**Infrared remote control dancing toy robot**

**Who and why**
- A toy brand sells it as a gift for children aged 5 and up; a contract factory makes it.
- It must look like a solid white hero figure and dance to its own music.

**What it does**
- Slides, turns, spins on the spot and shuffles, with no wheels in plain view.
- Its feet step at least 20 mm past each other, soles level.
- Rolls at 0.12 to 0.25 m/s on fresh cells.
- Arms turn all round by hand and stay where put.
- A child may push it along, switched on or off.
- Visor and chest light up; 6 minutes of songs and speech.
- Obeys our infrared handset (38 kHz, a separate project).

**Limits**
- Standing, arms down: 260 high, 210 wide, 95 mm deep.
- 500 g with cells.
- AA cells (IEC LR6, up to 14.5 x 50.5 mm), 4.5 V, 2.7 W in play. A reversed cell must do no harm.

**Loads and surroundings**
- 90 N pull on an arm, straight out from the shoulder, or down on a leg; 67 N across a foot.
- 30 N shove, fore or aft, at each foot.
- Indoors, on smooth floors and tables.
- EN 71-1, ASTM F963 and EN IEC 62115; cells reached only with a tool.

**Volume and cost**
- 200,000 a year.
- 7 USD ex works, without cells.

**Maker**
- A toy factory with its own toolroom, paint line, moulding hall, sewing room and assembly lines. Nearby suppliers do pressing, die casting, turning, wire work, rubber, circuit boards, small motors and packaging.

**Design reasoning**

### What decides the layout
Three demands pull against each other. The robot must roll and spin, its legs must seem to walk, and a child must be able to push it. Each powered joint also costs a motor, gears and leads out of 7 USD. I take 370 g with cells as the design mass, so the weight is 3.6 N.

### Two motors, both in the feet
One motor in the torso with a cam could shuffle the legs, but it couldn't drive the feet independently for turns and spins. Motors at hips and feet would do everything, with four drives to pay for. I put one brushed 130 motor in each foot and leave the hips passive. Opposed motors spin the robot, pulses in turn make it step, and the motors' weight lies low.

Each foot has two driven wheels on one axle and a free roller 53.4 mm ahead. The soles clear the floor by 1.5 mm, and the bosses round the rollers' pins by 1.

### From 7,600 rpm to a walking pace
The motor is 25 long and lies along the foot with its flats level, so it takes only 15.1 of the height. The drive must turn a right angle. A worm would do that and most of the reduction, but it tends to lock when pushed. A 10-tooth pinion on a 28-tooth crown runs both ways. Three 9:24 spur stages follow: 2.8 x 2.667³ = 53:1.

On 22 mm tyres that gives 7,600 / 53.1 / 60 x π x 0.022 = 0.165 m/s. One spur stage fewer would give 0.44 m/s, well over the limit.

Rolling drag of a tenth of the weight needs 0.36 / 2 x 11 = 2 mN m per axle. The motor gives 0.5 x 53.1 x 0.7 = 19 mN m running, and 33 at the board's 0.32 A limit.

The gears are moulded acetal, greased; those that turn freely run on 2.5 mm steel. The bearings are plain holes in the acetal case. The case and its lid are the same for both feet, which saves a pair of moulds.

### Legs that step with level soles
With one pivot at the hip, a 10 degree swing would tilt the foot and lift one end of the wheelbase by 53.4 x sin 10° = 9 mm. So each leg is a parallelogram: two acetal links, 70 between pivots and 16 apart. The feet pass each other by 2 x 70 x sin 10° = 24 mm. Teeth on the links stop the swing.

Free hips would let the body sag forward or back. A rocker in the pelvis joins the two front links 9.5 below the hips, so one leg goes forward as the other goes back. A 30 N shove at a foot becomes 30 x 70 / 9.5 = 221 N at its tip. The 4 mm acetal arm is 8.4 deep at 18 from the middle: 221 x 8.5 / 48 = 39 MPa.

### The pull across the foot
67 N at axle height acts 85 below the hip, a moment of 5.7 N m. On the 9 mm trunnion that is 5,700 / 71.6 = 80 MPa. Acetal would yield, so the hip carrier is 30 % glass-filled nylon. A 5 mm stud there would see over 450 MPa; at the hip, that size serves only the rear link.

A flat 12 x 4 link would see 67 x 69 / 32 = 144 MPa at 16 below the hip, about twice what acetal bears. Flanges up to 8 high make it a channel, and bring the stress along the channel to an estimated 40 MPa; the flat bar just above the ankle's eye sees 67 x 20 / 26.7 = 50. It has a stop tooth on each edge, so one mould serves both legs.

The ankle pins and axles are cold-headed steel. At 800,000 pins a year, heading beats turning on cost, and a shoulder sets how deep each pin presses in.

### Arms that stay where they are put
A ratchet would hold a pose, but only in steps. Instead a moulded 14 mm journal turns in a 14.4 seat, closed when the torso halves meet. A 12 x 1.5 rubber ring is squeezed by 20 % between them. An arm of about 27 g, taken whole at the claw's tip, needs 0.027 x 9.81 x 96 = 25 mN m. I estimate the ring's friction at 130. The 17 mm flange inside the seat holds the 90 N pull; at the ring's groove the journal sees 90 / 68 = 1.3 MPa.

### Shells and seams
Blow moulding would make hollow limbs cheaply, but without the bosses, sockets and crisp plates. The shells are injection-moulded ABS halves, 1.6 thick, with 2 degrees of draft on sculpted sides. Head, torso and arms part into front and rear and are screwed from behind. Legs and feet part into inner and outer and are screwed from the inner side, so the front shows no screws. The 34 screws in shells, gear cases, hip carrier, speaker clamp and board are all 2.3 x 8.

Visor, chest lens and crown window are clear red polycarbonate, and the buckle window is black polycarbonate that passes infrared. Visor, lens and buckle window are heat-staked; the crown window and ear caps are trapped in the head's seam. None of these needs a screw.

### Cells, sound and light
Three AA cells lie side by side in the back, in a well 44.4 wide. The lips that hold the contacts stand 51 apart, so a 50.5 cell swings in. The plus nibs lie 0.2 behind the lips, so a reversed cell's flat end stops short of them; a MOSFET guards the board as well. The door has two hooks and a captive M2.5 screw.

A 28 mm speaker sits behind 21 holes in the back of the head. A 2 MB memory at 4 kB/s holds over 8 minutes. One white LED lights the head and two red ones the chest. At rest the board leaves the motors open, and a Zener diode catches what they generate when pushed.

### Leads and order of assembly
Two leads run down each leg between the links, with slack at hip and ankle. All leads but one, from the switch to the cells, plug into one board, and the battery's plug is the only three-pole one of its series.

Gears drop one by one into the open case, then the lid goes on. Wheels, links and foot shells follow, then the leg shells. The legs slide on to the carrier by hand, and a washer-head screw holds each; a glued cap covers it. Lens, board, hips and arms go into the front torso. The back is plugged in beside it and closed, and the head closes round the neck. For service, the shells unscrew in reverse, but the hip screws lie under glued caps.

### Check against the brief
- **Size:** met; about 230 high, 191 wide, 86 deep, against 260, 210 and 95.
- **Mass:** met on paper. A tally of the pieces comes nearer 415 g than my 370, against 500; to be weighed.
- **Speed:** met; 0.165 m/s under load, and 0.204 at the motor's idling speed of 9,400 rpm, or 0.218 with fresh cells at 1.6 V each; 0.12 to 0.25 is asked.
- **Slides, turns, spins, shuffles:** to be tested on real floors.
- **Hidden wheels:** met; 1.5 mm of them shows under the soles.
- **Step:** met, 24 mm against 20; the equal links keep the soles level.
- **Arms hold a pose:** to be tested; ring friction scatters. No stop limits their turn.
- **Pushing along:** to be tested for feel; nothing in the train locks.
- **90 N pulls:** to be tested; the stress worked in the shoulder is low for a pull straight out, but a pull down at the hand also bends the journal, which is still to be worked out. Down on a leg, the trunnion sees 90 x 16.8 / 71.6 = 21 MPa.
- **67 N across the foot:** to be tested. The trunnion at 80 MPa is tight for damp nylon, and at the ankle the links' eyes and the 3 mm pins are the next suspects: one pin alone would see 67 x 15 / 2.65 = 379 MPa, and one eye 67 x 15 / 9.3 = 108, more than acetal bears. Before release the links' shares must be worked out, and eyes, pins and trunnion thickened to suit.
- **30 N shove:** to be tested; 39 MPa in the rocker's arm.
- **Supply:** 4.5 V met; 0.6 A in play gives 2.7 W, just the limit, to be measured. If it is more, the speaker must be turned down.
- **Reversed cell:** to be tested; at two of the three plus nibs the lips stop it on one side only, so a thin cell may tilt on to the nib. If it does, those two plates need a slot for a second lip.
- **Tool-only door:** met by layout; its screw needs a screwdriver.
- **Songs, lights:** met; room for 500 s against 360, and LEDs behind visor and chest lens. **Handset range:** to be tested.
- **Toy standards:** to be tested.
- **Cost:** not costed; that must come before tooling, with the mould cavities for 200,000 a year. Passive hips, parts shared between left and right, moulded bearings and one shell screw serve it.

Some weak spots stay open. The weight lies only a little ahead of the axle: I estimate that the rollers lift at 1.6 m/s² and that the current limit holds starts to 1.4, both to be tested. If they do lift, the heel touches after about 4 degrees, and the current limit must come down. Only gear drag holds a standing foot; if it creeps, the board must brake its motor during the step. With no encoders every move is timed, so a dance drifts as the cells fade; the board has to scale its times with their voltage.

design.py (build123d, millimetres) builds the pieces and their assembly, and ends with product, the parts list, where each made piece names the folder of its shop programs. Its other words: bodies: what moves as one, the first standing still; joins: how the copies of a body hold; joints: a tree, each at 0 in the pose drawn; flexible: thin and springy; stops: copies that meet at the end of a range; loops: pins that close a linkage; couples: gears, screws, belts and cables; rolls: how it runs on the floor; cables: drawn only; order: each copy with the way it comes from, and how far; show: about six seconds of the product at work; along: threaded on before the wire is fixed; yearly: how many are made in a year; spec: the ratings, loads, sizes and flows of such a product; drives: what moves each axis. Part 1 of 4:

FILE: design.py
"""Infrared dancing toy robot: moulded shells over two geared foot drives on parallelogram legs.

Each half shell is built with its parting on the XY plane and its height along +Z: u and v lie in the parting, h stands on it.
A half shell is its outside (what the cavity forms) less its inside (what the core forms).
"""

import math
from collections import namedtuple
from functools import cache
from itertools import accumulate, pairwise

from build123d import *


# ---- Moulding
WALL = 1.6
DRAFT = 1.0
RIB_DRAFT = 0.7  # on ribs and bosses, and in bores
SIDE_DRAFT = 2.0  # of a sculpted side at the parting
SHUT_OFF = 3.0  # of an opening's edge in a side wall, where the cavity's steel shuts on the core's
SINK = 0.5  # a sculpted body starts this far under the parting, and is trimmed there last
FIT = 0.15  # a side, between moulded pieces that lie still
RUN = 0.3  # between moulded pieces that move
PLAY = 0.2  # a side, in the shoulders
CLOSE = 0.1  # on the diameter, in the greased pivots of legs and gears
LEAD_IN = 0.3
PRESS = 0.03  # on the diameter; a knurl bites 0.1 deeper
GATE_SINK = 0.6  # a gate lies so far under a face that seats or runs; its vestige stands 0.5 at most

# A sculpted body is lofted through ribs (u0, v0, u1, v1, h, fullness), each an arch from one point of the parting to another.
# Fullness 0.55 is an ellipse and 1 nearly square; ridge places the crown between the ends, crease folds it, far is the second side's fullness.
Form = namedtuple("Form", "ribs ridge crease far", defaults=(0.5, 0.0, None))
ARC = "arc"  # marks a point that an outline passes smoothly


def centred(*rows, **more):
    """Level ribs about u = 0, from rows (v, half width, h, fullness)."""
    return Form(tuple((-half, v, half, v, h, full) for v, half, h, full in rows), **more)


def level(*rows, **more):
    """Level ribs, from rows (v, u0, u1, h, fullness)."""
    return Form(tuple((u0, v, u1, v, h, full) for v, u0, u1, h, full in rows), **more)


def upright(*rows):
    """Upright ribs, from rows (u, v0, v1, h, fullness)."""
    return Form(tuple((u, v0, u, v1, h, full) for u, v0, v1, h, full in rows))


def sides(u, v):
    return (u, v), (-u, v)


def flipped(outline):
    return tuple((-u, *rest) for u, *rest in outline)[::-1]


def both(*half):
    """A symmetric outline from its +u half."""
    return half + tuple(p for p in flipped(half) if p[0])


# ---- Axes, in the robot's frame: x across (its left is +x), y to the rear, z up
SHOULDER_Z = 161
HIP_Y, HIP_Z = -7, 96  # the front pivot
LINK_LENGTH, LINK_GAP = 70, 16  # the body's weight lies between the two links, and loads both
SWING = 10  # of a leg, each way
LEG_X, FOOT_X = 30, 34  # the seams of leg and foot
ARM_POSE = {1: -2, -1: 9}

# ---- Torso: u = x, v = z
TORSO_HALF, TORSO_TOP = 34.8, 181.6
CHEST = centred((127, 22, 15, .62), (129.5, 27.5, 19.3, .62), (132.5, 30.6, 21.2, .64), (138, 33.4, 23, .68), (146, TORSO_HALF, 24.2, .74), (155, TORSO_HALF, 24, .77),
                (165, 34.7, 21.6, .8), (172, 34.3, 18.6, .82), (177.4, 33.3, 14, .82), (180.4, 31, 9.4, .82), (TORSO_TOP, 26, 5, .82))
BACK = Form(tuple((*rib[:4], *rear) for rib, rear in zip(CHEST.ribs, ((13, .76), (16.3, .76), (17.8, .76), (18.9, .78), (19.4, .83), (19.4, .86), (19.3, .86), (18.7, .85), (16, .83), (11.6, .82), (6.4, .82)))))
WAIST = centred((81.8, 7, 8, .7), (82.4, 13, 11.5, .72), (84, 16.8, 14.5, .82), (88, 18.2, 17.6, .92), (96, 18.2, 19.8, .9), (103, 17.8, 20, .82), (110, 23, 19.8, .68),
                (117, 26.8, 19.4, .66), (122, 26.7, 19.2, .66), (126, 26, 19.4, .66), (131, 26.6, 19.9, .66), (138, 27, 20, .66))
LOINS = Form(tuple((*rib[:4], h, .82) for rib, h in zip(WAIST.ribs, (8, 11.3, 13.8, 16.2, 17.8, 18.2, 18.2, 18.2, 18.2, 18.2, 17.6, 16))))
BELT = centred((90, 32, 21.6, .62), (108, 32.3, 22.3, .62), (126, 32.8, 21.6, .62))
REAR_BELT = Form(tuple((*rib[:4], 20.2, .68) for rib in BELT.ribs))
BELT_BAND = both((0, 106), (12, 110.8), (36, 120.8), (36, 113), (0, 92.2))
REAR_BELT_BAND = both((0, 111.3), (13.2, 111.3), (36, 120.8), (36, 113), (0, 92.2))
BELT_STEP = both((0, 113), (13, 113.6), (18, 115.6), (20.2, 119.4), (36, 121.6), (36, 117.8), (0, 103))
BREASTPLATE = ((30.6, 186), (30, 170, ARC), (25.4, 153.6, ARC), (16.8, 140.4, ARC), (0, 133.6, ARC), (-16.8, 140.4, ARC), (-25.4, 153.6, ARC), (-30, 170, ARC), (-30.6, 186),
               (-22.8, 186), (-21.4, 177, ARC), (-15.6, 169.2, ARC), (-5.6, 163.8), (-4.4, 167), (4.4, 167), (5.6, 163.8), (15.6, 169.2, ARC), (21.4, 177, ARC), (22.8, 186))
COLLAR = ((16.2, 178.8), (12.5, 171.2, ARC), (6.4, 165.8), (5.2, 168.2), (-5.2, 168.2), (-6.4, 165.8), (-12.5, 171.2, ARC), (-16.2, 178.8))
RIB_PLATE = ((21.3, 138.3), (23.6, 142), (37, 137.6), (33.5, 130.3))
RIB_STEP = ((8, 133), (17, 129, ARC), (30, 127.2), (30, 134), (8, 137))
RIB_LINE = ((14.6, 134.6), (21, 131.6), (31, 130.2))
BELLY_PLATE = both((6.6, 131), (10.3, 127.7), (10.3, 124), (6.5, 121.7), (6.5, 116))
BELLY_DIMPLE = (0, 124.6)
BUCKLE = ((118.4, 9, 8.4, 20.6), (111.6, 12.6, 5.9, 26), (98, 10.6, 6.4, 26), (91, 8.8, 5.7, 24), (80.9, 6.2, 5.2, 15.4))  # v, half width at the belt, half width and h at its face
BUCKLE_STUD = ((5, 105.8), (9.6, 106.4), (11.2, 104.6), (9.6, 102.8), (5, 103.4))
TAIL = ((111.4, 12.8, 11.8, 21), (97, 12.2, 10.6, 21), (91, 9, 7.6, 19.8), (80.9, 6.2, 5.2, 14.4))
LENS = ((15.4, 166), (17.3, 163.3), (15.6, 152, ARC), (11, 142, ARC), (0, 138.7, ARC), (-11, 142, ARC), (-15.6, 152, ARC), (-17.3, 163.3), (-15.4, 166), (-8, 161.3, ARC), (0, 160, ARC), (8, 161.3, ARC))
YOKE = ((30.6, 186), (29, 177, ARC), (21.5, 166), (14.5, 166), (21.4, 177, ARC), (22.8, 186))
REAR_RIB_PLATE = ((22, 140.4), (37, 138), (33.5, 130.3), (22, 135))

# ---- Head
HEAD_FOOT = TORSO_TOP + RUN
FACE = centred((HEAD_FOOT, 21.2, 24, .5), (187, 22, 25.8, .5), (195, 22.3, 27.8, .49), (202, 22.3, 28.6, .48), (208, 22, 27.4, .5), (213, 20, 23.6, .5), crease=.14)
HELMET = centred((197, 23, 29.4, .56), (205, 23.6, 29.6, .57), (211, 23.8, 28, .58), (216, 22.5, 25.4, .6), (220, 19.5, 21.8, .6), (224, 14.3, 15.8, .6), (226.8, 8.2, 9.2, .58),
                 (228, 2.4, 2.8, .56), crease=.1)
SKULL = Form(FACE.ribs[:5] + HELMET.ribs[3:], crease=FACE.crease)
NAPE = centred((178.2, 21, 17.6, .74), (HEAD_FOOT, 21.2, 18.4, .74), (187, 22, 19.6, .74), (195, 22.3, 21, .74), (202, 22.3, 21.2, .72), (208, 22, 20.6, .68), (216, 18, 17, .62))
REAR_HELMET = Form(tuple((*rib[:4], h, .6 + (227 - rib[1]) / 300) for rib, h in zip(HELMET.ribs, (22.6, 23.2, 23, 21.2, 17.8, 12.6, 7.4, 2.4))))
REAR_SKULL = Form(NAPE.ribs[:6] + REAR_HELMET.ribs[3:])
BROW = both((0, 199), (8, 202.2), (17, 205.4), (27, 208.6), (27, 236))
REAR_BROW = both((0, 211), (5, 210, ARC), (11, 207, ARC), (18, 204.4), (27, 208.8), (27, 236))
CREST = ((0, 201.4), (8, 204.6), (10.6, 216, ARC), (15.2, 224.6), (15.2, 233), (10.9, 233), (9.4, 224.6), (4.9, 213.7), (0, 211.8),
         (-4.9, 213.7), (-9.4, 224.6), (-10.9, 233), (-15.2, 233), (-15.2, 224.6), (-10.6, 216, ARC), (-8, 204.6))
BROW_CORE = both((0, 201), (7, 204.4), (10, 208), (10, 217))
CROWN_PATCH = both((0, 210.6), (6, 213), (11, 226), (11, 232))
REAR_CREST = both((0, 216.3), (9.4, 214), (15.2, 224.6), (15.2, 233))
REAR_PATCH = both((0, 219), (8.1, 218), (9.4, 223.4), (9.4, 232))
VISOR = ((0, 200.9), (17, 206.6), (15.9, 197), (11.7, 190.4), (0, 186.7), (-11.7, 190.4), (-15.9, 197), (-17, 206.6))
CHEEK = ((12.8, 189.8), (16.9, 196.4), (18.8, 195.6), (18, 190), (14.8, 184.4), (10, 184.4))
JAW = ((11, 182.6), (15.4, 182.6), (19.4, 187.2), (19.6, 194.2), (15, 188.6))
TEMPLE_FIN = {-1: ((18, 208.4), (25, 209), (25.2, 212.4), (22, 217.2), (18, 217.2)), 6: ((18, 208.6), (23.9, 209.2), (24, 211), (22.2, 214), (18, 214)),  # by h
              13: ((18, 208.8), (20.2, 209.4), (20.2, 209.8), (19.6, 210.6), (18, 210.6))}
VISOR_CHEVRON = both((0, 200.2), (10, 203.6), (10.3, 203), (0, 196.8))
CHIN = ((0, 174.4, 183, 186.6, 29, 25.6), (7, 177, 185.2, 188.4, 25.6, 22.6), (13, 180.4, 187.8, 190.2, 20.6, 17.6))  # u; v of its foot, edge and top; h of its face and top
SPINE, SPINE_DIMPLE = both((3.2, 179.2), (3.2, 212.6)), (0, 184.4)
REAR_BAND = ((3.6, 202), (17, 202.2), (24, 207), (24, 201.4), (17, 194.2), (3.6, 194))
EAR_Z = 197
EAR_POD = ((16, 12.4), (21.6, 12.2), (24.6, 11, ARC), (26.2, 7.6), (26.4, 2))  # u, radius

# ---- Arm: u = x, v = z, for the left one
ARM_ROOT = TORSO_HALF + 0.4
PAD = upright((ARM_ROOT, 143.2, 178.7, 14.6, .62), (43.5, 142.6, 182.1, 16, .62), (52, 145, 183.4, 16, .62), (58, 148, 182.3, 15, .62), (64, 151.5, 177.7, 12.8, .62),
              (68.5, 154.2, 171.5, 9.6, .62), (71.2, 156.3, 165.8, 5.8, .6), (72.2, 158.6, 162.8, 2.6, .6))
PAD_ARCH = ((43.4, 139), (45.5, 149.5, ARC), (49.5, 158.8, ARC), (54.8, 163.6, ARC), (61, 160, ARC), (68, 157, ARC), (76, 158.5), (76, 139))
PAD_ARCH_CORE = ((41.8, 139), (43.9, 150, ARC), (48.1, 159.8, ARC), (54.8, 165.3, ARC), (61.8, 161.5, ARC), (68.2, 158.7, ARC), (76, 160.2), (76, 139))
UPPER_ARM = level((126, 54.5, 70, 7.6, .56), (135, 51.6, 67.5, 8.6, .56), (142, 49.7, 65.8, 9, .56), (146.5, 46.8, 65.3, 9.8, .56), (151, 44.2, 65.3, 11, .56),
                  (158, 43, 65.6, 12, .56), (166, 44, 64.5, 11, .56), (172, 47, 61, 8, .56))
FOREARM = Form(((52, 138, 69, 142.6, 9.4, .58), (50.3, 132.5, 74.5, 138, 11.8, .58), (49.2, 121, 81.6, 128, 13.8, .6), (49.7, 110.5, 87.2, 118, 15, .6),
                (52, 99.8, 90.8, 109, 15.2, .6), (55, 96, 89.5, 104, 14, .6)))
ELBOW_SCOOP = Plane((61, 127.2, 13.2), (4, 1, 0), (-1, 4, 6.5))
ELBOW_FIN = Form(((65, 147.6, 69.6, 147.6, 4.6, .75), (65.4, 138, 74.8, 138.5, 8.2, .7), (64, 126, 78.5, 128, 9.2, .62)))
CUFF = Form(((51, 99.2, 92.6, 109.6, 17, .6), (52.8, 94.4, 92.6, 102.2, 16.8, .6), (56.2, 90.6, 90, 97, 14, .6)))
CLAW = Form(((66.4, 71.9, 69.4, 72.8, 2.4, .58), (62.8, 74.6, 70.6, 75.4, 5.4, .58), (59.4, 81, 70, 79.6, 8, .58), (58.6, 89.5, 70, 82.6, 9.6, .6), (63, 98, 71.3, 84.4, 10.6, .64),
             (76, 101.5, 73.3, 85, 11.4, .66), (88, 98.5, 75.2, 84.2, 11.6, .66), (93, 90.4, 76.3, 82.4, 11.6, .64), (94.8, 81.3, 76.3, 79.6, 11, .62), (93.2, 73, 75.2, 76, 9.8, .6),
             (86.7, 67.2, 73.9, 72.4, 8, .58), (79.5, 65, 73.2, 69.4, 5.2, .58), (76, 65.3, 73.8, 67, 2.4, .58)))
SHOULDER_STRIPE = ((35.9, 171.9), (44, 171.7), (51.6, 175.2), (57.6, 186.5), (66.6, 182.8), (57.4, 170.4), (46.2, 166.2), (44.6, 168), (35.9, 168))
SHOULDER_CAP = ((57.5, 169.6), (66, 181), (76, 172), (76, 160.6), (68, 162.8, ARC))
FOREARM_STRIPE = ((75, 134), (78.4, 136.4), (87.4, 124.4), (83.4, 122.6), (83.4, 108.2), (74, 106.6), (71, 109.8), (71.8, 117.6), (76.8, 119), (77.6, 125))
KNUCKLE = ((87.4, 90.4), (96, 93), (97.5, 86.6), (89, 85))
HAND_PLATE = ((76.5, 98), (79.5, 91), (82, 88.6), (85.6, 89.6), (83.6, 99))
FINGER_LINES = (((57, 80.2), (72, 80.6)), ((74.6, 79.6), (86, 78.2), (96.5, 76.4)))
WRIST_CORE = ((78, 94), (87.4, 94), (87.4, 101), (78, 101))
SHOULDER_PLATE, SHOULDER_RIVET = ((35.9, 166.4), (41.6, 166.4), (44.4, 161.6), (38.4, 154), (35.9, 153.6)), (45.6, 163.8)
FOREARM_LINE = {True: ((65.5, 126.5), (72, 117.4)), False: ((59, 137), (72.2, 117.2))}  # front and rear

# ---- Leg: u = y, v = z, h from the seam. Rows: v, front, rear, h and fullness of the outer half, h and fullness of the inner half
THIGH_ROWS = ((60, -15.5, 12.6, 10.3, .7, 12, .76), (67, -16.4, 13.3, 10.8, .7, 12.4, .8), (73, -16.6, 13.4, 10.6, .72, 12, .82), (79, -17.6, 13.3, 11.3, .72, 12.2, .88), (86, -17.8, 13.2, 11.4, .72, 11.8, .94),
              (94, -17.8, 13, 11.7, .72, 11.8, .94), (100, -16.6, 11, 10.4, .72, 11, .86), (104.4, -13, 7, 7.2, .68, 6.4, .72), (106.8, -7, 1.4, 3.4, .6, 2.4, .6))
SHIN_ROWS = ((9, -33.4, 26.8, 29.2, .68, 19.5, .88), (25, -31, 25.2, 29, .6, 19.4, .74), (35, -27.8, 22.8, 26.8, .54, 18.6, .66), (45, -23.8, 19.6, 22.2, .5, 17.2, .64),
             (55, -19.6, 16, 16.6, .55, 15.3, .66), (64, -16.6, 13.6, 11.8, .62, 13.3, .7), (69, -13.4, 11, 8.4, .62, 9.7, .7))
THIGH = {outer: level(*((*r[:3], *(r[3:5] if outer else r[5:])) for r in THIGH_ROWS)) for outer in (True, False)}
SHIN = {outer: level(*((*r[:3], *(r[3:5] if outer else r[5:])) for r in SHIN_ROWS)) for outer in (True, False)}
HEM = ((-36, 37), (-29, 32.8, ARC), (-22, 28, ARC), (-16.8, 21.2), (-13.2, 13), (4, 13), (7, 20), (12, 27, ARC), (20, 32.6, ARC), (30, 38), (34, 2), (-40, 2))
LAMES = {0.4: ((-42, 46), (-26, 39, ARC), (-16, 31, ARC), (-4, 28, ARC), (8, 31, ARC), (20, 39, ARC), (36, 46), (36, 76), (-42, 76)),  # each laps over the one below, by so much
         0.9: ((-41, 58), (-21, 52.6, ARC), (-12, 44, ARC), (-3, 42, ARC), (6, 44.4, ARC), (17, 53, ARC), (35, 58), (35, 75), (-41, 75))}
SIDE_RIB = ((-9.4, 65), (-2.8, 65), (-0.6, 36), (-3.4, 19), (-9, 19), (-13, 36))
SIDE_DOTS, SIDE_DOT_SIZE = ((-6.1, 60.6), (-6.2, 54), (-6.4, 46.4)), (4.2, 5)
KNEE, KNEE_D = (-4, 71.6), 10.6
KNEE_DISC_H = {True: 13, False: 16}
THIGH_LINES = (((-22, 85.4), (18, 85.4)), ((-22, 78.4), (18, 78.4)))
KNEE_PAD = ((77.6, 7, 5.6, -18.6), (74.5, 7.6, 5.8, -20), (65.5, 9.6, 6.6, -20.6), (63, 8.4, 6, -18.8))  # v, half width at its root and its face, u of its face
KNEE_BACK = both((0, 77.4), (8.4, 76.6), (9.4, 71), (8, 67.4), (0, 66.6))
KNEE_HOLLOW = both((0, 66), (7.8, 66), (6.6, 62.4), (0, 61.4))
ANKLE_PLATE = ((-14.6, 11), (5.4, 11), (3, 26.4), (-11.4, 26.4))
ANKLE_DISC, ANKLE_DISC_D = (-6.6, 29), 7.4  # in low relief on the side rib
KNEE_PATCH = ((66.4, 3.6, -21.6), (60.4, 5, -22), (51.2, 3.4, -23.2))  # v, half width, u of its face
SHIN_PATCH = both((0, 45), (7.6, 44.6), (8.6, 43), (10, 27))
CALF_PATCH = both((0, 49), (7.2, 48.6), (9.2, 27))
THIGH_CAP, THIGH_CAP_FOOT = ((-21, 88.4), (-3.6, 88.4), (-3.6, 100.4), (-5.4, 103), (-17, 103.4)), 2  # covers the hip's screw; the ledge under its front edge
CAP_SEAT, CAP_SEAT_H = (-6.4, -2.4, 87.2, 90.6), 8.4  # the shelf under its rear corner

# ---- Foot: u = y, v = z, h from the seam
SOLE_Z, HEEL_U = 1.5, 34
FOOT_ROWS = ((SOLE_Z, -50.6, 33.2, 20), (3.4, -51.8, HEEL_U, 21), (7, -51, HEEL_U, 21), (12.4, -48.4, 33, 20.3), (16, -45, 31.8, 19.7), (21.7, -38.4, 28.2, 18.4), (25.2, -30.6, 23.6, 15.4), (27.4, -20, 17, 11), (28.2, -11, 10, 6.4))
FOOT = {outer: level(*((v, toe, heel, h + outer * 1.6 * (1 - v / 30), .82 - v / 300) for v, toe, heel, h in FOOT_ROWS), ridge=.54, far=.97) for outer in (True, False)}
SOLE_LINE = ((-54, 4.8), (36, 4.8))
INSTEP, INSTEP_H, INSTEP_DEPTH = ((-26, 0), (-22, 4.4), (16, 4.4), (20, 0)), 17.5, 0.5  # the sole's edge is set back between ball and heel
FOOT_RIVET = (-17, 19)
TOE_LINES = (((-54, 12.2), (-21, 10.4), (-15, 15), (-13, 24)), ((-52, 16), (-33, 15), (-30.5, 13.6), (-21.6, 17.2), (-19.4, 24.6)))
HEEL_LINES = (((36, 14.4), (22, 13), (16, 7.6)), ((35, 20.6), (19, 18.6), (12, 12)))


# ---- Screws: pan-head tapping screws for plastics
SCREW_D, PILOT, FILLED_PILOT, CLEAR = 2.3, 1.8, 2, 2.5  # the wider pilot is for glass-filled nylon
SHELL_SCREW = 8  # one length throughout
BOSS_D, POCKET_D, TUBE_D, SEAT = 5, 4.9, 7.2, 3
SPIGOT_D, SPIGOT_H = 4.2, 1.2
PEG_D, PEG_HOLE, PEG_EYE_D = 2, 2.3, 4.4
STAKE_D, STAKE_H = 3.8, 1
TALL = 36  # above every half shell
TORSO_SCREWS = (*sides(30.4, 145.3), *sides(27.9, 115.4))
HEAD_SCREWS = sides(18.7, 211.8)
ARM_SCREWS = ((40.4, 175.4), (58.4, 145.4), (74, 99.4))
LEG_SCREWS = ((-20.6, 38), (19.8, 38.4), (1.2, 102.6))  # the thigh's lies behind the belt
FOOT_SCREWS = ((-47.4, 6.3), (28.4, 15))
RUN_OUT, FOOT_RUN_OUT_H = 4.2, 5  # so wide, pockets run out to the calf, and from that height to toe and heel

# ---- Shoulder: a flanged journal with a friction ring
JOURNAL_D, JOURNAL_BORE, JOURNAL_FLANGE_D = 14, 7.6, 17
SEAT_U, SEAT_D = 31.3, JOURNAL_D + 2 * PLAY  # the inner face and the bore of the torso's seat
JOURNAL_END = SEAT_U - 0.25 - WALL
SEAT_PAD, ROOT_WALL = SEAT_D + 4.8, 3  # the walls are thicker round the seat and behind the journal
RING_U, RING_BORE, RING_CORD = 32.8, 12, 1.5  # O-ring 12 x 1.5, squeezed 20 %
WAIST_RIB = (23.2, 25.6, 105, 146)  # carries the shoulders' loads straight past the waist

# ---- Neck, ears and crown
NECK_HALF, NECK_H, NECK_LIP = 14.5, 8, 2
NECK_FLANGE_V = HEAD_FOOT + WALL + 0.4
EAR_CAP_D, EAR_FLANGE_D, EAR_FLANGE_U, EAR_FLANGE, EAR_TIP_U, EAR_RING = 15.2, 17.8, 23.2, 1.2, 28.3, 5.4
CROWN_TOP, CROWN_R, CROWN_FOOT, CROWN_FLANGE, CROWN_WALL = 230.2, 30, 221.4, 1.2, 1.3
CROWN_PLAN = {True: ((0, 10.3), (15.5, 8.2), (18, 0.3)), False: ((0, 10.3), (9.6, 9.7), (10.6, 5))}  # h, half width; front and rear
CROWN_WING = (12, 5)  # half width, half length

# ---- Lenses
LENS_FLANGE, LENS_LAP, LENS_FOOT = 1.25, 1.5, 13.2
VISOR_PEGS = {18.6: sides(8, 206.4), 14.4: sides(10.4, 187.2)}  # by the height of their eyes' faces
LENS_PEGS = {15.6: sides(18.4, 152.6)}
LENS_HOLLOW = ((15.4, 163.2), (14, 152.2, ARC), (9.8, 143.1, ARC), (0, 140.3, ARC), (-9.8, 143.1, ARC), (-14, 152.2, ARC), (-15.4, 163.2), (-8, 159.5, ARC), (0, 158.2, ARC), (8, 159.5, ARC))
DOT_D, DOT_PITCH = 2.3, 3.3
WINDOW, WINDOW_SIZE, WINDOW_TOP, WINDOW_R, WINDOW_WALL = (0, 102), (11.4, 18.2), 27.9, 16, 1.3
WINDOW_PEGS, WINDOW_FOOT, WINDOW_TAB = sides(8.2, 97.4), 13, 2
RECEIVER_SIZE, RECEIVER_PITCH, RECEIVER_H = (6, 7, 3.2), 2, 17.5  # three-pin 38 kHz receiver

# ---- Speaker and head light
SPEAKER_D = 28  # outside diameter
SPEAKER_H = 5  # depth over all
SPEAKER_RIM = 2  # width of the gasket on the rim
SPEAKER_RIM_H = 0.6  # gasket thickness
SPEAKER_TRAY = 2.6  # basket depth, rim to floor
SPEAKER_FLOOR = 22  # diameter of the basket's floor
SPEAKER_CUP = 13.5  # magnet cup diameter
SPEAKER_VENT = 2.2  # vents in the floor
SPEAKER_V, SPEAKER_SEAT = 198.2, 13.8
GRILLE_V, GRILLE_HOLE, GRILLE_RINGS = 197.8, 2.3, ((0, 1), (5.1, 8), (10, 12))  # radius, holes
FOAM_SIZE, FOAM_SQUEEZE = (10, 6, 2), 0.3  # between the clamp and the magnet
CLAMP_U, CLAMP_H, CLAMP_WIDE = 17.5, SPEAKER_SEAT - SPEAKER_H - FOAM_SIZE[2] * (1 - FOAM_SQUEEZE), 6.4
CLAMP_SEAT = WALL + 1  # under the screws' heads: it keeps their tips off the floors of the nape's shallow bosses
LAMP_DROP, LAMP_D, LAMP_TUBE, LAMP_SEAT = 7.6, 5, 12, 9.5  # the holder under the clamp's middle, for a 5 mm LED

# ---- Battery well for three IEC LR6 (AA) cells, in the rear half
CELL_D, CELL_LENGTH, CELL_PITCH, CELL_H = 14.3, 50.3, 14.8, 11.1
WELL_HALF, WELL_V, WELL_FLOOR, WELL_WALL = 22.2, (113.5, 168.3), 3.8, 1.4  # 51 between the lips: the longest cell swings in
DOOR_HALF, DOOR_V, DOOR_SEAT, DOOR_T, DOOR_GAP = 23.5, (112.8, 169.4), 18.5, 1.4, 0.2
DOOR_TOP = DOOR_SEAT + DOOR_T
DOOR_SCREW, DOOR_TAB_HALF, DOOR_BOSS_H, DOOR_SCREW_H = (0, 108.2), 4.6, 16.4, 17.7
NUT_FLATS, NUT_T = 5, 2  # ISO 4032 M2.5
RETAINER_SIZE, RETAINER_SEAT = (2, 4, 0.8), DOOR_BOSS_H - 1  # the washer that keeps the screw in the door: bore, outside, thickness
NUT_H = RETAINER_SEAT - WELL_WALL - NUT_T + 0.1
NUT_PEGS = sides(3.7, DOOR_SCREW[1])
HOOK_U, HOOK_WIDE, HOOK_H, HOOK_ROOT, HOOK_REACH = CELL_PITCH / 2, 4.4, (16.4, 17.5), 2.4, 2.2
CONTACT_T, CONTACT_HALF, CONTACT_TOP, CONTACT_NIB = 0.4, 5, 15.6, 1.3
CONTACT_SLOT, LIP_T, LIP_TOP = 1, 0.9, 13  # the nib lies 0.3 at most behind the lips: the shortest pip (1.0) reaches it, a reversed cell doesn't
CONTACT_FREE = 7  # the springs' height without a cell
DOOR_SHIELD = both((7.6, 161.4), (11.4, 156.4), (12.6, 149), (8.8, 131), (4, 129))
DOOR_YOKE = both((0, 162.6), (8, 163.4), (13, 165.6), (16, 168.2), (22.4, 168.2), (22.4, 163), (13.4, 150), (15.8, 143), (16.2, 134.4), (11, 130))
DOOR_BADGE = both((5.8, 160), (9, 155.6), (9.4, 150), (5.2, 150), (3.8, 147.4))
DOOR_STUD = both((2, 158.6), (3.8, 155.6), (2, 152.6))
DOOR_PANEL = both((3.4, 146.4), (5.6, 148.8), (9, 148.8), (6, 133), (3, 132.2))
DOOR_TAB = ((6.6, 154.6), (8.4, 152.6), (11, 155.6), (9.2, 157.6))
DOOR_RIB = ((22.9, 140.6), (20.4, 138), (21.4, 135.4), (22.9, 135))
DOOR_BELT = ((6.4, 113.4), (6.4, 115), (11, 116.2), (13.8, 117.8), (21, 116.4), (21, 113.4))
DOOR_BELLY = both((11.8, 131), (9.4, 127.5), (6.2, 127.5), (6.2, 125.6), (8.7, 123), (8.7, 119.2), (5.2, 118), (5.2, 114))

# ---- Slide switch, and the blank hole opposite; rear half
SWITCH, SWITCH_SIZE, SWITCH_H = (28.6, 160.7), (4, 11.6, 5), 9
SWITCH_LEVER, SWITCH_TRAVEL, SWITCH_PIN = (2.5, 2, 4), 2.5, (0.6, 0.4, 3.2)
SWITCH_PEGS = [(SWITCH[0], SWITCH[1] + side * 7) for side in (1, -1)]
SWITCH_PAD, SWITCH_PAD_H, BLANK_HOLE = (7, 14), 16.9, (-29.2, 159.8)

# ---- Main board, on two bosses in the front half
BOARD_SIZE, BOARD_CORNER, BOARD_V, BOARD_H = (44, 42, 1.2), 3, 152, 12.2
BOARD_SCREWS, BOARD_HOLE = sides(18.6, -6.4), 2.7  # from its middle
CHEST_LEDS, LED_PITCH, LED_HOLE, LED_STAND = sides(9.2, 0), 2.54, 0.9, 1.6
# JST's plugs. A socket is as long as its size and its poles' pitches; top is the height of the plug in it, and tail the pins' length under it.
Series = namedtuple("Series", "name amps pitch hole size offset floor top tail")
PH, ZH = Series("PH", 2, 2, 0.75, (1.9, 4.5, 6), -0.55, 1.2, 8, 3.4), Series("ZH", 1, 1.5, 0.73, (1.5, 3.5, 4.5), -0.45, 1, 5.6, 2.7)
PLUG_KINDS = {"Two-pole": (PH, 2), "Three-pole": (PH, 3), "Four-pole": (PH, 4), "Receiver": (ZH, 3)}  # series, poles: the battery's plug fits no socket but its own
PLUGS = {"head": (0, 9.6, "Four-pole"), "battery": (14.6, 9.6, "Three-pole"), "receiver": (0, -16.6, "Receiver"), "left motor": (-13.5, -16.6, "Two-pole"), "right motor": (13.5, -16.6, "Two-pole")}  # x, y, kind

# ---- Hips and legs
LINK_X, LINK_T, LINK_EYE_D, END_PLAY = 24.5, 4, 8.6, 0.15
LINK_HALF, LINK_TAPER, FLANGE_T = 6, 58, 2.6  # the front link is a channel, which narrows from so far under the hip
FLANGE_ROWS = ((2.2, LINK_HALF, 5.8), (8, LINK_HALF, 8), (15, LINK_HALF, 8), (27, LINK_HALF, 6.3), (LINK_TAPER, LINK_HALF, 3), (65, 5, 1.2))  # under the hip, half width, height
REAR_BAR = (5.7, 1.3)  # the rear link's edges, before and behind its pivots
PIVOT_D, PIVOT_LEAD = 5, 0.8  # at the ankles and the rear hips
PIN_D, PIN_LENGTH, PIN_HEAD_D, PIN_HEAD = 3, 10, 7, 1.2  # an ankle pin's shank and head; its shoulder is the pivot, and stops the press
PIN_SHOULDER, PIN_MOUTH = LINK_T + 2 * END_PLAY, 0.8  # the cavity forms so much of the pin's hole, with its lead-in, and the core the rest
PIN_CLEAR = 3.4  # in the gear case's lid, as ISO 273 medium: the pins are pressed into the case alone
TRUNNION_D, HIP_HUB_D, HIP_HUB = 9, 13, (24.4, 35)  # the front link's hub turns on a trunnion
HIP_SPIGOT_D, HIP_WASHER_D, HIP_SCREW_X = 4.6, 6.5, HIP_HUB[1] + END_PLAY  # the screw seats on the trunnion's end, and leaves the hub free
STOP_DROP, STOP_TOOTH, STOP_GAP = 46, 5, 0.45  # a tooth of the front link runs between two of the rear link
LINK_PEGS, LINK_PEG_D, LINK_POST_D, PEG_REACH = (16, STOP_DROP), 3, 5.4, 2  # under the hip: where the leg's shells hold the front link
LINK_FACE = LEG_X - LINK_X - LINK_T - 0.05  # the link's outer face lies this far inside the leg's seam
KEEPER = (6.2, 7.4, 89, 99)  # a rib of the thigh, which keeps the rear link on its pivot
ANKLE_Z = HIP_Z - LINK_LENGTH
LINK_Y = (HIP_Y, HIP_Y + LINK_GAP)
LUG_D, HIP_LUG_D, CARRIER_T = 7, 8, 2
BULKHEAD_X, BULKHEAD_Y, BULKHEAD_HALF = (13.8, 17.2), (-11.7, 13.1), 4.7  # the carrier's seat in each side of the pelvis
CARRIER_SCREWS, CARRIER_WALL_Y = sides(11.5, HIP_Z + 7), 0.5
BEAM_T, BEAM_PITCH, BEAM_DROP = 2.4, 6.6, 7  # two beams join the trunnions
ROCKER_DROP, ROCKER_T, ROCKER_PIVOT_D, ROCKER_HUB_D, ROCKER_TIP_D, ROCKER_NECK_D = 9.5, 4, 6, 11.2, 6, 5.6
ROCKER_PLAN = both((4, -3.8), (11, -2.1), (18, -2.2), (23.8, -2.9), (23.8, 2.9), (16, 7.4), (5, 13), (0, 13.4))
ROCKER_SLOT = (ROCKER_TIP_D + CLOSE, 5.6, 2.1)  # in the front link: across, along, corner
HIP_OPENING = ((-12.4, 82.6), (16, 82.6), (16, 103.6), (1.8, 103.6), (-0.2, 101.5), (-9.4, 101.5), (-12.4, 98.6))  # in the thigh's inner half, at the seam
PELVIS_OPENING = (HIP_Z - ROCKER_DROP - ROCKER_T / 2 - FIT, {True: 10.5, False: 8.5})  # under the bulkhead: its foot, and its depth in the front and the rear half

# ---- Foot drive: 130 motor, 10:28 crown stage, then three stages of 9:24, 53:1 in all
PRESSURE_ANGLE, BACKLASH = 20, 0.06
Teeth = namedtuple("Teeth", "count module shift root form tip")  # the last three are radii; the root is a full round up to the form circle
MOTOR_TEETH, CROWN_TEETH = Teeth(10, 0.5, 0.25, 1.9, 2.36, 3.05), 28
PINION_TEETH, WHEEL_TEETH = Teeth(9, 0.6, 0.45, 2.12, 2.55, 3.5), Teeth(24, 0.6, 0.1, 6.5, 6.85, 7.9)
CENTRES = 10.2  # the contact ratio is 1.3, and 1.14 with all play taken up
WHEEL_D, TYRE_T, TYRE_STRETCH, TYRE_CORNER, WHEEL_WIDE, WHEEL_HUB_D = 22, 2, 0.025, 1, 3.2, 5
AXLE = (13.5, WHEEL_D / 2)
GEAR_SHAFT = (AXLE[0] - CENTRES, AXLE[1])
SHAFT_D, SHAFT_LENGTH = 2.5, 20  # ISO 2338 pin; the axle's journals are as thick
BORE = SHAFT_D + CLOSE
CASE_R, CASE_H, CASE_WALL, CASE_W, CASE_BOSS_D = 9.5, 11.1, 1.2, 2.8, 5  # the case parts at the motor's axis, which lies CASE_W off the foot's seam
CROWN_TIPS, CROWN_TOOTH, CROWN_DISC, CROWN_RING, CROWN_LENGTH = 2.05, 1.2, 1.2, (6.8, 7.7), 4.75  # tips from the motor's axis; contact ratio 1.3 with the end play taken up
CROWN_FLANKS = ((0.55, 0.21), (0.76, 0.1))  # half a tooth's thickness at root and tip, at the ring's inside and outside
PINION_FACE, GEAR_FACE, HUB_D, HUB_H = 4.9, 2, 4.2, 3
COMPOUND_LENGTH = PINION_FACE + GEAR_FACE + HUB_H
HUB_GROOVE = 1.4  # across the compound gear's hub: it holds grease, and the gate
OUTPUT_FACE, OUTPUT_LENGTH, OUTPUT_HUB_D, OUTPUT_RIM_D, OUTPUT_WEB, OUTPUT_PROUD = 4.2, 4.05, 6, 10.2, 2, 0.2
GEAR_SEAT_D, COLLAR_D, COLLAR_T, WHEEL_SEAT_D, AXLE_LENGTH = 2.8, 4.2, 0.9, 2, 31  # the axle steps down toward its ends, so that each bore passes the knurls before its own
CROWN_W = CASE_W + CROWN_TIPS + CROWN_TOOTH + CROWN_DISC  # the crown's back
OUTPUT_W = CROWN_W - CROWN_LENGTH - END_PLAY - COMPOUND_LENGTH  # where the second gear and the output gear begin
COLLAR_W = OUTPUT_W + OUTPUT_LENGTH
FIRST_W = COLLAR_W + COLLAR_T + END_PLAY
WHEEL_HUB_W = CASE_H + 0.2  # the axle's end bottoms in the wheel, whose hub then stands here
WHEEL_W = WHEEL_HUB_W + RUN + WHEEL_WIDE / 2
MOTOR_D, MOTOR_FLATS, MOTOR_LENGTH, MOTOR_CAP, MOTOR_BOSS_D, MOTOR_SHAFT_D, MOTOR_SHAFT, MOTOR_TABS = 20.1, 15.1, 25, 5, 6.1, 2, 9, 6.6
MOTOR_FACE, MOTOR_PINION = GEAR_SHAFT[0] - PINION_TEETH.tip - 0.35 - MOTOR_SHAFT, 5.5
CASE_SCREWS, CASE_EAR_D, CASE_EAR_H = ((-15, 22.8), (HIP_Y + LINK_GAP / 2, 22.8), (20.4, 20.6)), 6.4, 5.6
LUG_H = FOOT_X - LINK_X - LINK_T - END_PLAY
CASE_PEGS, CASE_PEG_D, CASE_PEG_H = {(-5, AXLE[1]): CASE_H, (27.6, 6.2): LUG_H}, 3, 2.8  # before and behind the axle, each with its shoulder; they carry the foot's shells
CASE_TAIL = 1.9  # past the rear peg
PEG_TRAVEL = 0.5  # the rear peg's socket is a slot, longer by so much toward the front one
ROLLER_D, ROLLER_WIDE, ROLLER_HUB_D, ROLLER_PIN_D, ROLLER_PIN_LENGTH = 7, 12, 3.7, 2, 20
ROLLER = (-39.9, ROLLER_D / 2)
FOOT_OPENING = (-18.6, 15, 22.6, 11.3)  # for the links: u from and to, its foot, h


# ---- Sculpting

UP = Vector(0, 0, 1)
BASE = (Align.CENTER, Align.CENTER, Align.MIN)
TOP = (Align.CENTER, Align.CENTER, Align.MAX)


def slope(degrees):
    return math.tan(math.radians(degrees))


def flowing(form):
    """The form's length, and its rib at any place along it, on curves that never overshoot the given ribs."""
    def points(r):
        return Vector(r[0], r[1], -SINK), Vector(r[2], r[3], -SINK), Vector(r[0] + (r[2] - r[0]) * form.ridge, r[1] + (r[3] - r[1]) * form.ridge, r[4])

    ribs = form.ribs
    steps = [max((p - q).length for p, q in zip(points(a), points(b))) for a, b in pairwise(ribs)]
    rates = [[(y - x) / step for x, y in zip(a, b)] for (a, b), step in zip(pairwise(ribs), steps)]
    leans = [rates[0], *([2 * p * q / (p + q) if p * q > 0 else 0 for p, q in zip(a, b)] for a, b in pairwise(rates)), rates[-1]]
    starts = [0, *accumulate(steps)]

    def at(s):
        k = sum(s > start for start in starts[1:-1])
        t = min(max((s - starts[k]) / steps[k], 0), 1)
        past = s - starts[k] - t * steps[k]
        r = [(1 + 2 * t) * (1 - t) ** 2 * a + t * t * (3 - 2 * t) * b + t * (1 - t) * steps[k] * ((1 - t) * p - t * q) + past * (q if t else p)
             for a, b, p, q in zip(ribs[k], ribs[k + 1], leans[k], leans[k + 1])]
        return *points(r), r[5]

    return starts[-1], at


def arch(form, a, b, crown, full):
    foot, edges = a + (b - a) * form.ridge, []
    rise = crown - foot
    for end, k in ((a, full), (b, form.far or full)):
        lean = (foot - end).normalized() * min(rise.length * k * slope(SIDE_DRAFT), (foot - end).length / 5)
        edges.append(Edge.make_bezier(end, end + rise * k + lean, crown + (end - foot) * k - rise * (form.crease + slope(SIDE_DRAFT) / 2), crown))
    return Wire([*edges, Edge.make_line(a, b)])


@cache
def body(form, grow=0.0):
    """The solid of a form, grown all round by so much; shrunk by the wall, it is the room inside."""
    length, at = flowing(form)

    def guide(i, s):
        rib, way = at(s), at(s + 0.3)[i] - at(s - 0.3)[i]
        out = UP if i == 2 else rib[i] - rib[1 - i]
        return rib[i], way / 0.6, (out - way * (out.dot(way) / way.dot(way))).normalized()

    def overrun(i, s, sign):
        (a, b, *_), (point, way, out) = at(s), guide(i, s)
        face = (b - a).cross(UP).normalized()
        face *= math.copysign(1, sign * face.dot(guide(2, s)[1]))
        return (grow * (1 - out.dot(face)) - point.Z * slope(SIDE_DRAFT) * (i == 2)) / max(abs(way.dot(face)), 0.3)

    spans = [(-overrun(i, 0, -1), length + overrun(i, length, 1)) for i in range(3)]
    count, arches = min(max(round(length / 2.5), 10), 30), []
    for k in range(count + 1):
        stations = [first + (last - first) * k / count for first, last in spans]
        corners = [point + out * grow for point, _, out in (guide(i, s) for i, s in enumerate(stations))]
        arches.append(arch(form, *corners, at(stations[2])[3]))
    solid = Solid.make_loft(arches)
    return solid.split(Plane.XY.offset(-SINK / 2)).solid()


def reach(solid, start, way=UP):
    """How far a solid's face lies from start along a way."""
    return max(((hit - start).dot(way) for hit, _ in solid.find_intersection_points(Axis(start, way))), default=-SINK)


def runs(outline, inset):
    """An outline as runs of points from corner to corner, moved inward by inset."""
    marks = [k for k, p in enumerate(outline) if len(p) == 2]
    ring = [Vector(p[0], p[1]) for p in outline] * 2
    turn = math.copysign(1, sum(p.cross(q).Z for p, q in pairwise(ring[:len(outline) + 1])))
    edges = [Edge.make_spline(ring[a:b + 1]) for a, b in pairwise([*marks, marks[0] + len(outline)])]
    inward = lambda edge, t: UP.cross(edge % t) * turn
    mitres = [(inward(a, 1) + inward(b, 0)) / max(1 + inward(a, 1).dot(inward(b, 0)), 0.4) for a, b in pairwise([edges[-1], *edges, edges[0]])]
    out = []
    for edge, (first, last) in zip(edges, pairwise(mitres)):
        count = min(max(round(edge.length / 4), 1 if edge.length < 3 else 2), 12)
        spots = [k / count for k in range(count + 1)]
        out.append([edge @ t + (inward(edge, t) + (first - inward(edge, 0)) * (1 - t) + (last - inward(edge, 1)) * t) * inset for t in spots])
    return out


def ring(pieces):
    return Wire([Edge.make_spline(run, parameters=list(range(len(run)))) if len(run) > 2 else Edge.make_line(*run) for run in pieces])


def prism(outline, h0, h1, inset=0.0, draft=DRAFT):
    """An outline drawn up from h0 to h1. It has its size at the parting and narrows upward; a negative draft widens it."""
    def at(h):
        pieces = runs(outline, inset + h * slope(draft))
        straight = lambda run: max((p - run[0]).cross((run[-1] - run[0]).normalized()).length for p in run) < 1e-4
        return ring([[p + UP * h for p in (run[::len(run) - 1] if straight(run) else run)] for run in pieces])

    return Solid.make_loft([at(h0), at(h1)], ruled=True)


def bevelled(outline, floor, roof, bevel, deep):
    """A cutter whose side leans in by bevel between two heights, each a function of the place."""
    low = [[p + UP * (floor(p) - 0.4) for p in run] for run in runs(outline, -0.2)]
    high = [[p + UP * max(roof(p) + 0.4, q.Z + 0.8) for p, q in zip(run, below)] for run, below in zip(runs(outline, bevel), low)]
    flat = lambda pieces, h: [[Vector(p.X, p.Y, h) for p in run] for run in pieces]
    return Solid.make_loft([ring(pieces) for pieces in (flat(low, deep), low, high, flat(high, 45))], ruled=True)


def plates(form, rise, *outlines, bevel=0.8, base=0.0):
    """Armour plates that follow a body, and stand off it by rise."""
    under, over = body(form, base), body(form, rise)
    return [s for outline in outlines for s in (over & bevelled(outline, lambda p: reach(under, p), lambda p: reach(over, p), bevel, -12)).solids()]


def seam_plate(form, rise, side, outline, bevel=0.8):
    """A plate that lies across the seam at a body's -u or +u side; its outline is in (h, v)."""
    way = Vector(side, 0, 0)
    face = lambda grow: lambda p: reach(body(form, grow), Vector(0, p.Y, abs(p.X)), way)
    cutter = bevelled(outline, face(0.0), face(rise), bevel, 2)
    return (body(form, rise) & cutter.moved(Location(Plane((0, 0, 0), UP * -side, way)))).solids()


def facets(*sections):
    """A solid of flat facets between polygons in space."""
    return Solid.make_loft([Wire.make_polygon(points) for points in sections], ruled=True)


def groove(form, cutters, depth=0.35, base=0.0):
    """Panel lines: what the cutters take from a body's face."""
    return [s for cutter in cutters for s in (cutter - body(form, base - depth)).solids()]


def line(*points, width=0.5):
    """The cutter for a panel line along a polyline."""
    way = [(Vector(*q) - Vector(*p)).normalized() for p, q in pairwise(points)]
    side = [UP.cross(a + b) / (1 + a.dot(b)) * width / 2 for a, b in pairwise([way[0], *way, way[-1]])]
    rim = [Vector(*p) + s for p, s in zip(points, side)] + [Vector(*p) - s for p, s in zip(points, side)][::-1]
    return prism([(p.X, p.Y) for p in rim], -1, 35, draft=-RIB_DRAFT)


def post(at, d, h0, h1, draft=RIB_DRAFT):
    """A round pin, boss or hole, d across at h0; a positive draft widens it toward h1."""
    plane = Plane((*at, h0), z_dir=UP * (h1 - h0))
    return Solid.make_cone(d / 2, d / 2 + abs(h1 - h0) * slope(draft), abs(h1 - h0), plane) if draft else Solid.make_cylinder(d / 2, abs(h1 - h0), plane)

def block(u0, u1, v0, v1, h0, h1, draft=RIB_DRAFT):
    """A rib or pocket with this outline at h0; a positive draft widens it toward h1."""
    return facets(*([(u0 - e, v0 - e, h), (u1 + e, v0 - e, h), (u1 + e, v1 + e, h), (u0 - e, v1 + e, h)] for h, e in ((h0, 0), (h1, abs(h1 - h0) * slope(draft)))))


def spun(*steps):
    """A solid of revolution about X from points (x, radius); its seam lies toward -Z."""
    outline = ((steps[0][0], 0), *steps, (steps[-1][0], 0))
    marks = [k for k, p in enumerate(outline) if len(p) == 2]
    points = [Vector(p[0], 0, -p[1]) for p in outline] * 2
    edges = [Edge.make_line(points[a], points[b]) if b == a + 1 else Edge.make_three_point_arc(*points[a:b + 1]) for a, b in pairwise([*marks, len(outline)])]
    return Solid.revolve(Face(Wire(edges)), 360, Axis.X)


def barrel(v, steps, side=1):
    """A solid of revolution that lies in the parting along u, from points (u, radius)."""
    return spun(*((side * u, *rest) for u, *rest in steps)).moved(Pos(0, v))


def turned(*steps):
    """A solid of revolution about Z from points (z, radius)."""
    return spun(*steps).moved(Rot(0, -90, 0))


def bore(at, d, mouth, floor, draft=0.0):
    """A hole with a lead-in at its mouth; a draft narrows it toward its floor."""
    way, r = math.copysign(1, floor - mouth), d / 2
    steps = (mouth - way * 0.4, r + LEAD_IN + 0.05), (mouth - way * 0.05, r + LEAD_IN + 0.05), (mouth + way * LEAD_IN, r), (floor, r - abs(floor - mouth) * slope(draft))
    return turned(*steps).moved(Pos(*at))


def slotted(at, toward, d, travel, mouth, floor):
    """A drafted hole with a lead-in, drawn out by travel along the line to another point."""
    angle = math.degrees(math.atan2(toward[1] - at[1], toward[0] - at[0]))
    with BuildPart() as slot:
        for h, grow in ((mouth - 0.05, LEAD_IN + 0.05), (mouth + LEAD_IN, 0), (floor, (mouth - floor) * slope(RIB_DRAFT))):
            with BuildSketch(Plane.XY.offset(h)), Locations(at):
                SlotCenterToCenter(travel, d + 2 * grow, rotation=angle)
        loft(ruled=True)
    return slot.part


def through(d, h0, h1):
    """A hole along Z with a lead-in at each end."""
    return turned((h0, d / 2 + LEAD_IN), (h0 + LEAD_IN, d / 2), (h1 - LEAD_IN, d / 2), (h1, d / 2 + LEAD_IN))


def dome(at, top, r):
    return Solid.make_sphere(r).moved(Location((*at, top - r), (0, 90, 0)))


def dimple(solid, at, r):
    """The cutter for a hollow in a solid's face: a ball, sunk by a quarter of its radius."""
    return dome(at, reach(solid, Vector(*at)) + 1.75 * r, r)


def oval(at, wide, high):
    return tuple((at[0] + wide / 2 * math.cos(k * math.pi / 8), at[1] + high / 2 * math.sin(k * math.pi / 8), *[ARC] * bool(k % 8)) for k in range(16))


def rounded(u0, u1, v0, v1, r):
    """A rectangular outline with round corners."""
    corners = ((u1 - r, v1 - r), (u0 + r, v1 - r), (u0 + r, v0 + r), (u1 - r, v0 + r))
    return tuple((u + r * math.cos(a), v + r * math.sin(a), *[ARC] * bool(j % 3)) for k, (u, v) in enumerate(corners) for j in range(4) for a in [math.radians(90 * k + 30 * j)])


def shut(cutter, u):
    """A cutter that runs out through a side wall, ended at u on a face that leans as a shut-off."""
    return cutter.split(Plane((u, 0, 0), z_dir=(math.copysign(1, u), 0, slope(SHUT_OFF))), Keep.BOTTOM)


def trim():
    """All that lies under the parting."""
    return Solid.make_box(400, 400, 60, Plane((-200, -100, -60)))


# ---- The skins: each half's outer shape as one solid, and the room that its wall leaves

def wedge(rows, wall=0.0):
    """A faceted boss about u = 0, from rows (v, half width at its shoulder, half width and h at its face)."""
    def section(k, v, half, face, h):
        end = (k == 0) - (k == len(rows) - 1)
        half, face, h = half - wall, face - wall * 0.8, h - wall * 1.1
        corners = ((half + h * slope(SIDE_DRAFT), -1), (half, min(h - 0.9, 20.4 - wall)), (face, h))
        return [(u, v - end * (wall + z * slope(SIDE_DRAFT)), z) for u, z in both(*corners)]

    return facets(*(section(k, *row) for k, row in enumerate(rows)))


@cache
def torso_skin(front):
    chest, waist, belt = (CHEST, WAIST, BELT) if front else (BACK, LOINS, REAR_BELT)
    with BuildPart() as skin:
        add([body(chest), body(waist)])
        add(body(belt) & prism(BELT_BAND if front else REAR_BELT_BAND, -1, 30))
        add(wedge(BUCKLE if front else TAIL))
        add((body(belt, -2.4) & prism(BELT_STEP, -1, 30, draft=3)).solids())
        if front:
            add(groove(chest, [line(*points, width=0.6) for points in (RIB_LINE, flipped(RIB_LINE))]), mode=Mode.SUBTRACT)
            add([wedge(BUCKLE, -0.4) & prism(outline, 18, 30) for outline in (BUCKLE_STUD, flipped(BUCKLE_STUD))])
            add(plates(chest, 1.2, BREASTPLATE, bevel=1.3))
            add(plates(chest, 0.7, COLLAR, RIB_PLATE, flipped(RIB_PLATE), bevel=0.6))
            add(plates(waist, 0.6, RIB_STEP, flipped(RIB_STEP), bevel=0.15))
            add(plates(waist, 1.5, BELLY_PLATE, bevel=1.1))
            add(dimple(body(waist, 1.5), BELLY_DIMPLE, 2), mode=Mode.SUBTRACT)
        else:
            add(plates(chest, 1.2, YOKE, flipped(YOKE), bevel=1.3))
            add(plates(chest, 0.7, REAR_RIB_PLATE, flipped(REAR_RIB_PLATE), bevel=0.6))
    return skin.part


def torso_room(front):
    chest, waist, belt = (CHEST, WAIST, BELT) if front else (BACK, LOINS, REAR_BELT)
    with BuildPart() as room:
        add([body(chest, -WALL), body(waist, -WALL)])
        add(body(belt, -WALL) & prism(BELT_BAND if front else REAR_BELT_BAND, -1, 30, inset=WALL))
        add(wedge(BUCKLE if front else TAIL, WALL))
    return room.part


def chin(wall=0.0):
    def section(u, foot, edge, top, face, back):
        corners = ((foot + wall - 0.6, -1), (foot + wall, face - wall * 1.3 - 0.6), (edge - wall / 2, face - wall * 1.3), (top - wall / 2, back - wall), (top - wall / 2 + 0.6, -1))
        return [(u and math.copysign(abs(u) - wall - h * slope(SIDE_DRAFT) + 0.7, u), v, h) for v, h in corners]

    return facets(*(section(*row) for row in flipped(CHIN[1:]) + CHIN))


@cache
def head_skin(front):
    face, helmet = (FACE, HELMET) if front else (NAPE, REAR_HELMET)
    with BuildPart() as skin:
        add(body(face))
        add(body(helmet) & prism(BROW if front else REAR_BROW, -1, 35, draft=3))
        add([barrel(EAR_Z, EAR_POD, side) for side in (1, -1)])
        if front:
            add(plates(helmet, 1.9, CREST, bevel=1.1))
            add(plates(helmet, 1.2, CROWN_PATCH))
            add(chin())
            add(plates(face, 1.1, CHEEK, flipped(CHEEK)))
            add(plates(face, 0.5, JAW, flipped(JAW), bevel=0.3))
            add([facets(*([(side * u, v, h) for u, v in outline] for h, outline in TEMPLE_FIN.items())) for side in (1, -1)])
        else:
            add(plates(helmet, 1.9, REAR_CREST, bevel=1.1))
            add(plates(helmet, 2.3, REAR_PATCH, bevel=0.4, base=1.9))
            add(plates(face, 0.7, SPINE, bevel=0.6))
            add(dimple(body(face, 0.7), SPINE_DIMPLE, 1.2), mode=Mode.SUBTRACT)
            add(plates(face, 0.4, REAR_BAND, flipped(REAR_BAND), bevel=0.1))
    return skin.part


@cache
def arm_skin(front):
    with BuildPart() as skin:
        add(body(PAD))
        add(plates(PAD, 1.0, SHOULDER_STRIPE))
        add(plates(PAD, 0.5, SHOULDER_CAP, bevel=0.2))
        add(plates(PAD, 0.6, SHOULDER_PLATE, bevel=0.5))
        add([prism(PAD_ARCH, -1, 25, draft=-4), dimple(body(PAD), SHOULDER_RIVET, 1.2)], mode=Mode.SUBTRACT)
        add(body(UPPER_ARM))
        add(body(FOREARM).split(ELBOW_SCOOP, Keep.BOTTOM) if front else body(FOREARM))
        add(groove(FOREARM, [line(*FOREARM_LINE[front])]), mode=Mode.SUBTRACT)
        if front:
            add(body(FOREARM, -1.3).split(ELBOW_SCOOP.offset(0.8), Keep.BOTTOM))  # the crescent on the scoop
        add(body(ELBOW_FIN))
        add(body(CUFF))
        add(body(CLAW))
        add(plates(FOREARM, 0.9, FOREARM_STRIPE))
        add(plates(CLAW, 0.7, KNUCKLE, HAND_PLATE, bevel=0.6))
        add(groove(CLAW, [line(*points) for points in FINGER_LINES]), mode=Mode.SUBTRACT)
    return skin.part


def arm_room(front):
    with BuildPart() as room:
        add(body(PAD, -WALL) - prism(PAD_ARCH_CORE, -1, 25, draft=-4))
        add(body(UPPER_ARM, -WALL))
        add(body(FOREARM, -WALL).split(ELBOW_SCOOP.offset(-WALL), Keep.BOTTOM) if front else body(FOREARM, -WALL))
        for form in (ELBOW_FIN, CUFF, CLAW):
            add(body(form, -WALL))
        add(prism(WRIST_CORE, -1, 7.6, draft=6))
    return room.part


def toothed(at, d):
    """The outline of the ornaments at knee and ankle."""
    return [(at[0] + r * math.cos(k * math.pi / 24), at[1] + r * math.sin(k * math.pi / 24)) for k in range(48) for r in [d / 2 - (0.2, 0.2, 0.9, 0.9)[k % 4]]]


def toothed_disc(at, d, h0, h1):
    """The ornament at the knee: a toothed wheel with a hub."""
    with BuildPart() as disc:
        add(post(at, d, h1 - 1.2, h0, draft=4))
        add(prism(toothed(at, d), h1 - 1.4, h1 - 0.4, draft=0))
        add(post(at, d * 0.36, h1, h1 - 1, draft=15))
    return disc.part


@cache
def leg_skin(outer):
    thigh, shin = THIGH[outer], SHIN[outer]
    with BuildPart() as skin:
        add([body(thigh), body(shin)])
        add(groove(thigh, [line(*points, width=0.6) for points in THIGH_LINES]), mode=Mode.SUBTRACT)
        for rise, outline in LAMES.items():
            add(plates(shin, rise, outline, bevel=0.3))
        add(seam_plate(shin, 1.5, -1, SHIN_PATCH))
        add(seam_plate(shin, 1.3, 1, CALF_PATCH))
        add(seam_plate(thigh, 1.1, 1, KNEE_BACK, bevel=1.2))
        add(seam_plate(shin, 1.6, 1, KNEE_HOLLOW))
        add(facets(*([(-11, v, -1), (-11, v, root), (face + 2.2, v, root - 0.4), (face + 0.5, v, top), (face, v, -1)] for v, root, top, face in KNEE_PAD)))
        add(facets(*([(-16.2, v, -1), (-16.2, v, half + 1.2), (face + 0.9, v, half), (face + 0.3, v, half - 0.6), (face, v, -1)] for v, half, face in KNEE_PATCH)))
        add(toothed_disc(KNEE, KNEE_D, 8, KNEE_DISC_H[outer]))
        if outer:
            add(plates(shin, 1.7, SIDE_RIB, bevel=1.1))
            add(plates(shin, 2.2, *(oval(at, *SIDE_DOT_SIZE) for at in SIDE_DOTS), bevel=0.15, base=1.7))
            add(body(shin, 2.05) & prism(toothed(ANKLE_DISC, ANKLE_DISC_D), 20, TALL, draft=0))
        else:
            add(plates(shin, 1.2, ANKLE_PLATE))
        add(prism(HEM, -1, 35, draft=-DRAFT), mode=Mode.SUBTRACT)
    return skin.part


@cache
def foot_skin(outer):
    with BuildPart() as skin:
        add(body(FOOT[outer]))
        add(groove(FOOT[outer], [line(*points) for points in (SOLE_LINE, *TOE_LINES, *HEEL_LINES)]), mode=Mode.SUBTRACT)
        add(prism(INSTEP, INSTEP_H, 30, draft=-RIB_DRAFT) - body(FOOT[outer], -INSTEP_DEPTH).moved(Pos(Y=-WALL / 2)), mode=Mode.SUBTRACT)  # the sole keeps its wall
        add(dome(FOOT_RIVET, reach(body(FOOT[outer]), Vector(*FOOT_RIVET)) + 0.6, 2.4))
        add(post(ROLLER, ROLLER_PIN_D + 2.8, ROLLER_PIN_LENGTH / 2 + WALL, -1))
    return skin.part


# ---- Screw joints between half shells

def bosses(places, screwed):
    """What stands in the room: bosses for the threads in one half, tubes round the heads' pockets in the other."""
    return [post(at, BOSS_D if screwed else TUBE_D, -1, TALL) for at in places]


def pilot(at, mouth, skin):
    """A pilot hole, cored up to the wall."""
    wall = min(reach(skin, Vector(at[0] + du, at[1] + dv)) for du, dv in ((1, 0), (-1, 0), (0, 1), (0, -1)))
    return bore(at, PILOT, mouth, min(wall - WALL, mouth + 9 * PILOT), RIB_DRAFT)


def screw_holes(places, screwed, skin):
    if screwed:
        return [pilot(at, -SPIGOT_H, skin) for at in places]
    return [hole for at in places for hole in (bore(at, SPIGOT_D + FIT, 0, SPIGOT_H), post(at, CLEAR, SPIGOT_H - 0.2, SEAT + 0.1, draft=0))]


def screw_joint(places, screwed):
    """On a skin that is trimmed at the parting: spigots that locate the other half and bottom in it, or pockets for the heads."""
    if screwed:
        return dict(objects=[post(at, SPIGOT_D, 0.5, -SPIGOT_H, draft=-3) for at in places])
    return dict(objects=[post(at, POCKET_D, SEAT, TALL) for at in places], mode=Mode.SUBTRACT)


def run_outs(places, wide, floor):
    """From screws that lie close under a shell's front or rear, out through it: their pockets would leave a feather edge."""
    return [block(*sorted((u, u + math.copysign(8, u))), v - wide / 2, v + wide / 2, floor, TALL) for u, v in places]


def stakes(places, face, staked):
    """Pegs through or beside what they hold. As moulded they stand proud of its face; heat spreads their ends into heads."""
    heads = [post(at, STAKE_D, face, face - STAKE_H, -20) for at in places]
    proud = heads[0].volume / (math.pi * PEG_D ** 2 / 4)
    return [post(at, PEG_D, face, TALL) for at in places] + (heads if staked else [post(at, PEG_D, face, face - proud, -RIB_DRAFT) for at in places])


def lens_stakes(pegs, staked):
    return [part for face, places in pegs.items() for part in stakes(places, face, staked)]
